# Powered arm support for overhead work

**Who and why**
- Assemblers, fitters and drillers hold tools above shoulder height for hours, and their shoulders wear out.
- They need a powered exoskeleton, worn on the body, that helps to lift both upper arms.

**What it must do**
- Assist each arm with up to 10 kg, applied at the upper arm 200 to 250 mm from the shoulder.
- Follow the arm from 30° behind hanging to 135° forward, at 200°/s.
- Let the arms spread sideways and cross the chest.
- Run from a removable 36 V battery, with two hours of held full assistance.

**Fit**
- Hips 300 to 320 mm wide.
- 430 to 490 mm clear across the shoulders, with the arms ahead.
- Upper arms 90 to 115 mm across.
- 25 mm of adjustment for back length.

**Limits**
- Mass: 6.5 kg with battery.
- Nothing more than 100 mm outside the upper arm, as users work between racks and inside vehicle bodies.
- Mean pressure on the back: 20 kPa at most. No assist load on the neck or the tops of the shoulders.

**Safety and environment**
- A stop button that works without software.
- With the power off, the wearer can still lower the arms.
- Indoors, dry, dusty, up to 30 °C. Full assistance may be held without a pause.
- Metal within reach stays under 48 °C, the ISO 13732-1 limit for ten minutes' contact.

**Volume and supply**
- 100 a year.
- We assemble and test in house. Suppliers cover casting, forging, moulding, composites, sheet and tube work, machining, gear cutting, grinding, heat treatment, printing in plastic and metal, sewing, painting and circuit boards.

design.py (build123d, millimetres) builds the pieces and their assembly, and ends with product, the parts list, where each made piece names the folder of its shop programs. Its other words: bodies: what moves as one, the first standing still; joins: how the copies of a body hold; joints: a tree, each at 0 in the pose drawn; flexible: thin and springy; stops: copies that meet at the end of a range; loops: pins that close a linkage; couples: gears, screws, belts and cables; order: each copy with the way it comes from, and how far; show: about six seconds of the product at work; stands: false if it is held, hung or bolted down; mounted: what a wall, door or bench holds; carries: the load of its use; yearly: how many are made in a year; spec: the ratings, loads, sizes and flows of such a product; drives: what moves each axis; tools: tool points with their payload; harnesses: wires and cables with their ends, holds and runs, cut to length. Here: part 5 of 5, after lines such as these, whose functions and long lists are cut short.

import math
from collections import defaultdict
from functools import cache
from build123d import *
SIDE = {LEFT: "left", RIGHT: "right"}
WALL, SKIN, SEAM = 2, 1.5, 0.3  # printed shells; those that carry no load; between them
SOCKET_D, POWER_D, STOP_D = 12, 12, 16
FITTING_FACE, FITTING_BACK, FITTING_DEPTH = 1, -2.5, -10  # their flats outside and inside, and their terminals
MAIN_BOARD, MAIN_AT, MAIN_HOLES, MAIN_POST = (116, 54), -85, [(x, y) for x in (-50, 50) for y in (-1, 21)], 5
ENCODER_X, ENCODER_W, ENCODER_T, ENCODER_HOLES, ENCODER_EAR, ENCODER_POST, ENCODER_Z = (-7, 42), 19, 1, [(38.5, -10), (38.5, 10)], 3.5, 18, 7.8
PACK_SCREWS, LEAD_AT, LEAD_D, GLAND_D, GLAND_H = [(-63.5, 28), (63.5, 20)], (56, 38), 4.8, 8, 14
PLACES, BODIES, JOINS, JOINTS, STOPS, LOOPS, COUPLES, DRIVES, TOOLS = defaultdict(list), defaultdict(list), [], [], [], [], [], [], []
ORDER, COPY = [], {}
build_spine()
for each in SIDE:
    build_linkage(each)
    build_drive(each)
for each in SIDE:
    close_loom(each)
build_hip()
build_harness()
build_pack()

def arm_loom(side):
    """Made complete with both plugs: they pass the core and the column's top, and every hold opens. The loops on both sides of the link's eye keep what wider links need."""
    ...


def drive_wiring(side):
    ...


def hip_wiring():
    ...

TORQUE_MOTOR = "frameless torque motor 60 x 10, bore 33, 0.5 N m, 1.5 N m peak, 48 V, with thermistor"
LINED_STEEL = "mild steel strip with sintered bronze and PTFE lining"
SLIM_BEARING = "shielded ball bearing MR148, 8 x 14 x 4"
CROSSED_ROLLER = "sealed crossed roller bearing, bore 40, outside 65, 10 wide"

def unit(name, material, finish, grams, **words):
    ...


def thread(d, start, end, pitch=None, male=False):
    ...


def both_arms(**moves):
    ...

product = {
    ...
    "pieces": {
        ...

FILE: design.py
        "Battery socket": unit("push-pull panel socket, 2 poles, 60 V 15 A", "brass", "#1f6fc4 plastic", 7, threads=[thread(SOCKET_D, FITTING_FACE, FITTING_DEPTH, 1, True)]),
        "Button screw M2.5x5": {"bought": "ISO7380 M2.5x5", "finish": "blackened steel"},
        "Button screw M3x10": {"bought": "ISO7380 M3x10", "finish": "blackened steel"},
        "Button screw M3x12": {"bought": "ISO7380 M3x12", "finish": "blackened steel"},
        "Button screw M3x5": {"bought": "ISO7380 M3x5", "finish": "blackened steel"},
        "Button screw M3x6": {"bought": "ISO7380 M3x6", "finish": "blackened steel"},
        "Button screw M3x8": {"bought": "ISO7380 M3x8", "finish": "blackened steel"},
        "Button screw M4x10": {"bought": "ISO7380 M4x10", "finish": "blackened steel"},
        "Button screw M4x12": {"bought": "ISO7380 M4x12", "finish": "blackened steel"},
        "Button screw M4x30": {"bought": "ISO7380 M4x30", "finish": "blackened steel"},
        "Button screw M4x8": {"bought": "ISO7380 M4x8", "finish": "blackened steel"},
        "Button screw M5x14": {"bought": "ISO7380 M5x14", "finish": "blackened steel"},
        "Button screw M5x20": {"bought": "ISO7380 M5x20", "finish": "blackened steel"},
        "Cable gland": unit("cable gland M8 x 1.25, for 3 to 5 mm", "PA6", "black plastic", 1.5, threads=[thread(GLAND_D, 0, -6, male=True)]),
        "Cap screw M3x12": {"bought": "ISO4762 M3x12", "finish": "blackened steel"},
        "Cap screw M3x16": {"bought": "ISO4762 M3x16", "finish": "blackened steel"},
        "Cap screw M3x20": {"bought": "ISO4762 M3x20", "finish": "blackened steel"},
        "Cap screw M3x30": {"bought": "ISO4762 M3x30", "finish": "blackened steel"},
        "Cap screw M4x10": {"bought": "ISO4762 M4x10", "finish": "blackened steel"},
        "Cap screw M4x12": {"bought": "ISO4762 M4x12", "finish": "blackened steel"},
        "Cap screw M4x16": {"bought": "ISO4762 M4x16", "finish": "blackened steel"},
        "Cap screw M5x16": {"bought": "ISO4762 M5x16", "finish": "blackened steel"},
        "Case thermistor": unit("NTC thermistor 10 kilohm, potted, 2.4 x 5, with leads", "epoxy", "black plastic", 0.1),
        "Cell": unit("lithium-ion cell, 18650 size, 3.6 V 3 Ah 15 A", "steel", "steel", 46),
        "Chest buckle": unit("side release buckle for 25 mm webbing, adjustable at both ends", "acetal (POM)", "black plastic", 13),
        "Countersunk screw M3x12": {"bought": "ISO10642 M3x12", "finish": "blackened steel"},
        "Countersunk screw M4x10": {"bought": "ISO10642 M4x10", "finish": "blackened steel"},
        "Countersunk screw M4x8": {"bought": "ISO10642 M4x8", "finish": "blackened steel"},
        "Countersunk screw M5x16": {"bought": "ISO10642 M5x16", "finish": "blackened steel"},
        "Countersunk screw M5x20": {"bought": "ISO10642 M5x20", "finish": "blackened steel"},
        "Countersunk screw M5x25": {"bought": "ISO10642 M5x25", "finish": "blackened steel"},
        "Dowel": unit("hardened dowel pin ISO 8734 4 x 8", "bearing steel", "ground steel", 0.8),
        "Encoder magnet": unit("encoder magnet 6 x 2.5, N35H, magnetised across its diameter", "neodymium", "nickel", 0.5),
        "Encoder post": unit("hexagon standoff M2.5 x 18, male and female", "brass", "nickel", 2.4, threads=[thread(2.5, 0, -3, male=True), thread(2.5, ENCODER_POST, ENCODER_POST - 6)]),
        "First planet pin": unit("hardened and ground pin 4 h6 x 8", "bearing steel", "ground steel", 0.8),
        "Gland nut": unit("lock nut M8 x 1.25 for a cable gland", "PA6", "black plastic", 0.2, threads=[thread(GLAND_D, -WALL, -WALL - 2.5)]),
        "Grommet": unit("slit rubber grommet for a 5 mm cable, hole 12, panel 2", "rubber", "black rubber", 0.8),
        "Hinge bush": unit("wrapped bush 8 x 10 x 6", LINED_STEEL, "tin-plated steel", 1.2),
        "Input bearing inner ring": unit(SLIM_BEARING, "bearing steel", "steel", 0.7),
        "Input bearing outer ring": unit(SLIM_BEARING, "bearing steel", "steel", 1.5),
        "Insert M3": {"bought": "INSERT M3x4"},
        "Insert M4": {"bought": "INSERT M4x6"},
        "Insulating ring": unit("self-adhesive insulating ring 18 x 10 x 0.3", "paper", "#3f6b55 paint", 0.06),
        "Loom clip": unit("nylon P-clip 5", "PA6", "black plastic", 0.5),
        "Main board post": unit("hexagon standoff M3 x 5, male and female", "brass", "nickel", 0.8, threads=[thread(3, 0, -3, male=True), thread(3, MAIN_POST, 0.5)]),
        "Mode button": unit("short panel push button 12 mm, momentary, 48 V 1 A", "stainless steel", "stainless steel", 6, threads=[thread(POWER_D, FITTING_FACE, FITTING_DEPTH, 1, True)]),
        "Motor pulley": unit("timing pulley HTD 3M, 15 teeth, 9 mm belt, flanged, D-bore 6", "aluminium", "aluminium", 3.7),
        "Needle bearing": unit("drawn cup needle roller bearing HK0608, 6 x 10 x 8", "bearing steel", "steel", 2.1),
        "Nut M3": {"bought": "ISO4032 M3"},
        "Output bearing inner ring": unit(CROSSED_ROLLER, "bearing steel", "ground steel", 67.3),
        "Output bearing outer ring": unit(CROSSED_ROLLER, "bearing steel", "ground steel", 92.7),
        "Panel nut M12": unit("panel nut M12 x 1", "brass", "nickel", 1.7, threads=[thread(SOCKET_D, FITTING_BACK, FITTING_BACK - 2.5, 1)]),
        "Panel nut M16": unit("panel nut M16 x 1", "brass", "nickel", 2.3, threads=[thread(STOP_D, FITTING_BACK, FITTING_BACK - 2.5, 1)]),
        "Pin clip": {"bought": "DIN6799 5", "finish": "blackened steel", "flexible": True},
        "Planet bush": unit("wrapped bush 4 x 5.5 x 4", LINED_STEEL, "tin-plated steel", 0.3),
        "Retaining clip": {"bought": "DIN6799 7", "finish": "blackened steel", "flexible": True},
        "Rotor": unit(TORQUE_MOTOR, "steel ring with neodymium magnets", "nickel", 53.6),
        "Second planet pin": unit("hardened and ground pin 6 h6 x 14", "bearing steel", "ground steel", 3.1),
        "Set screw M4x5": {"bought": "ISO4026 M4x5", "finish": "blackened steel"},
        "Shim 4": unit("shim washer DIN 988, 4 x 8 x 0.5", "spring steel", "steel", 0.15),
        "Shim 6": unit("shim washer DIN 988, 6 x 12 x 0.3", "spring steel", "steel", 0.2),
        "Stator": unit(TORQUE_MOTOR, "laminated silicon steel", "steel", 67.9),
        "Stop button": unit("short latching stop button 16 mm, two normally closed gold contacts, 48 V 1 A", "aluminium", "#b3261e paint", 8, threads=[thread(STOP_D, FITTING_FACE, FITTING_DEPTH, 1, True)]),
        "Stop pin": unit("hardened dowel pin ISO 8734 4 x 16", "bearing steel", "ground steel", 1.6),
        "Strain gauge": unit("foil strain gauge for a double bending beam, full bridge 1 kilohm, with leads", "polyimide", "#b8732a plastic", 0.1),
        "Strap adjuster": unit("ladder lock for 25 mm webbing", "acetal (POM)", "#6c6e72 plastic", 4),
        "Strap slider": unit("three-bar slider for 25 mm webbing", "acetal (POM)", "black plastic", 1.8),
        "Thrust washer": unit("composite thrust washer 8 x 15 x 1", LINED_STEEL, "tin-plated steel", 0.9),
        "Tip bush": unit("wrapped bush 6 x 8 x 6", LINED_STEEL, "tin-plated steel", 1),
        "Toothed belt": unit("timing belt round-tooth 3 mm, 9 wide, endless, 474 long, 158 teeth", "rubber", "black rubber", 9.4, flexible=True),
        "Washer M4": {"bought": "ISO7089 M4", "finish": "blackened steel"},
        "Washer M5": {"bought": "ISO7089 M5", "finish": "blackened steel"},
        "Wide washer M3": unit("penny washer M3 x 12", "steel", "zinc steel", 0.7),
        "Wide washer M4": unit("large washer ISO 7093 M4 x 12", "steel", "blackened steel", 0.8),
        "Winding": unit(TORQUE_MOTOR, "copper, potted", "copper", 70),
    },
    "bodies": BODIES,
    "joins": JOINS,
    "joints": JOINTS,
    "stops": STOPS,
    "loops": LOOPS,
    "couples": COUPLES,
    "drives": DRIVES,
    "tools": TOOLS,
    "order": ORDER,
    "harnesses": [*hip_wiring(), *(harness for side in SIDE for harness in (arm_loom(side), *drive_wiring(side)))],
    "show": [{"move": both_arms(lift=35, swing=15, fold=-15, blade=6), "seconds": 2},
             {"move": both_arms(lift=63, swing=-45, fold=-10, blade=-30), "seconds": 2},
             {"move": both_arms(lift=100, swing=-40, fold=-25, blade=-20), "seconds": 1.5},
             {"move": both_arms(lift=0, swing=0, fold=0, blade=0), "seconds": 2}],
    "stands": False,
    "mounted": ["Hip yoke-1"],  # worn, not bolted: the belt holds the yoke on the hips, and the column's top leans on the back through its plate
    "carries": [{"on": [f"Cuff shell {hand}-1"], "newtons": 98} for hand in SIDE.values()],  # 10 kg of assistance an arm
    "spec": {"grams": 6500, "volts": 36},
}
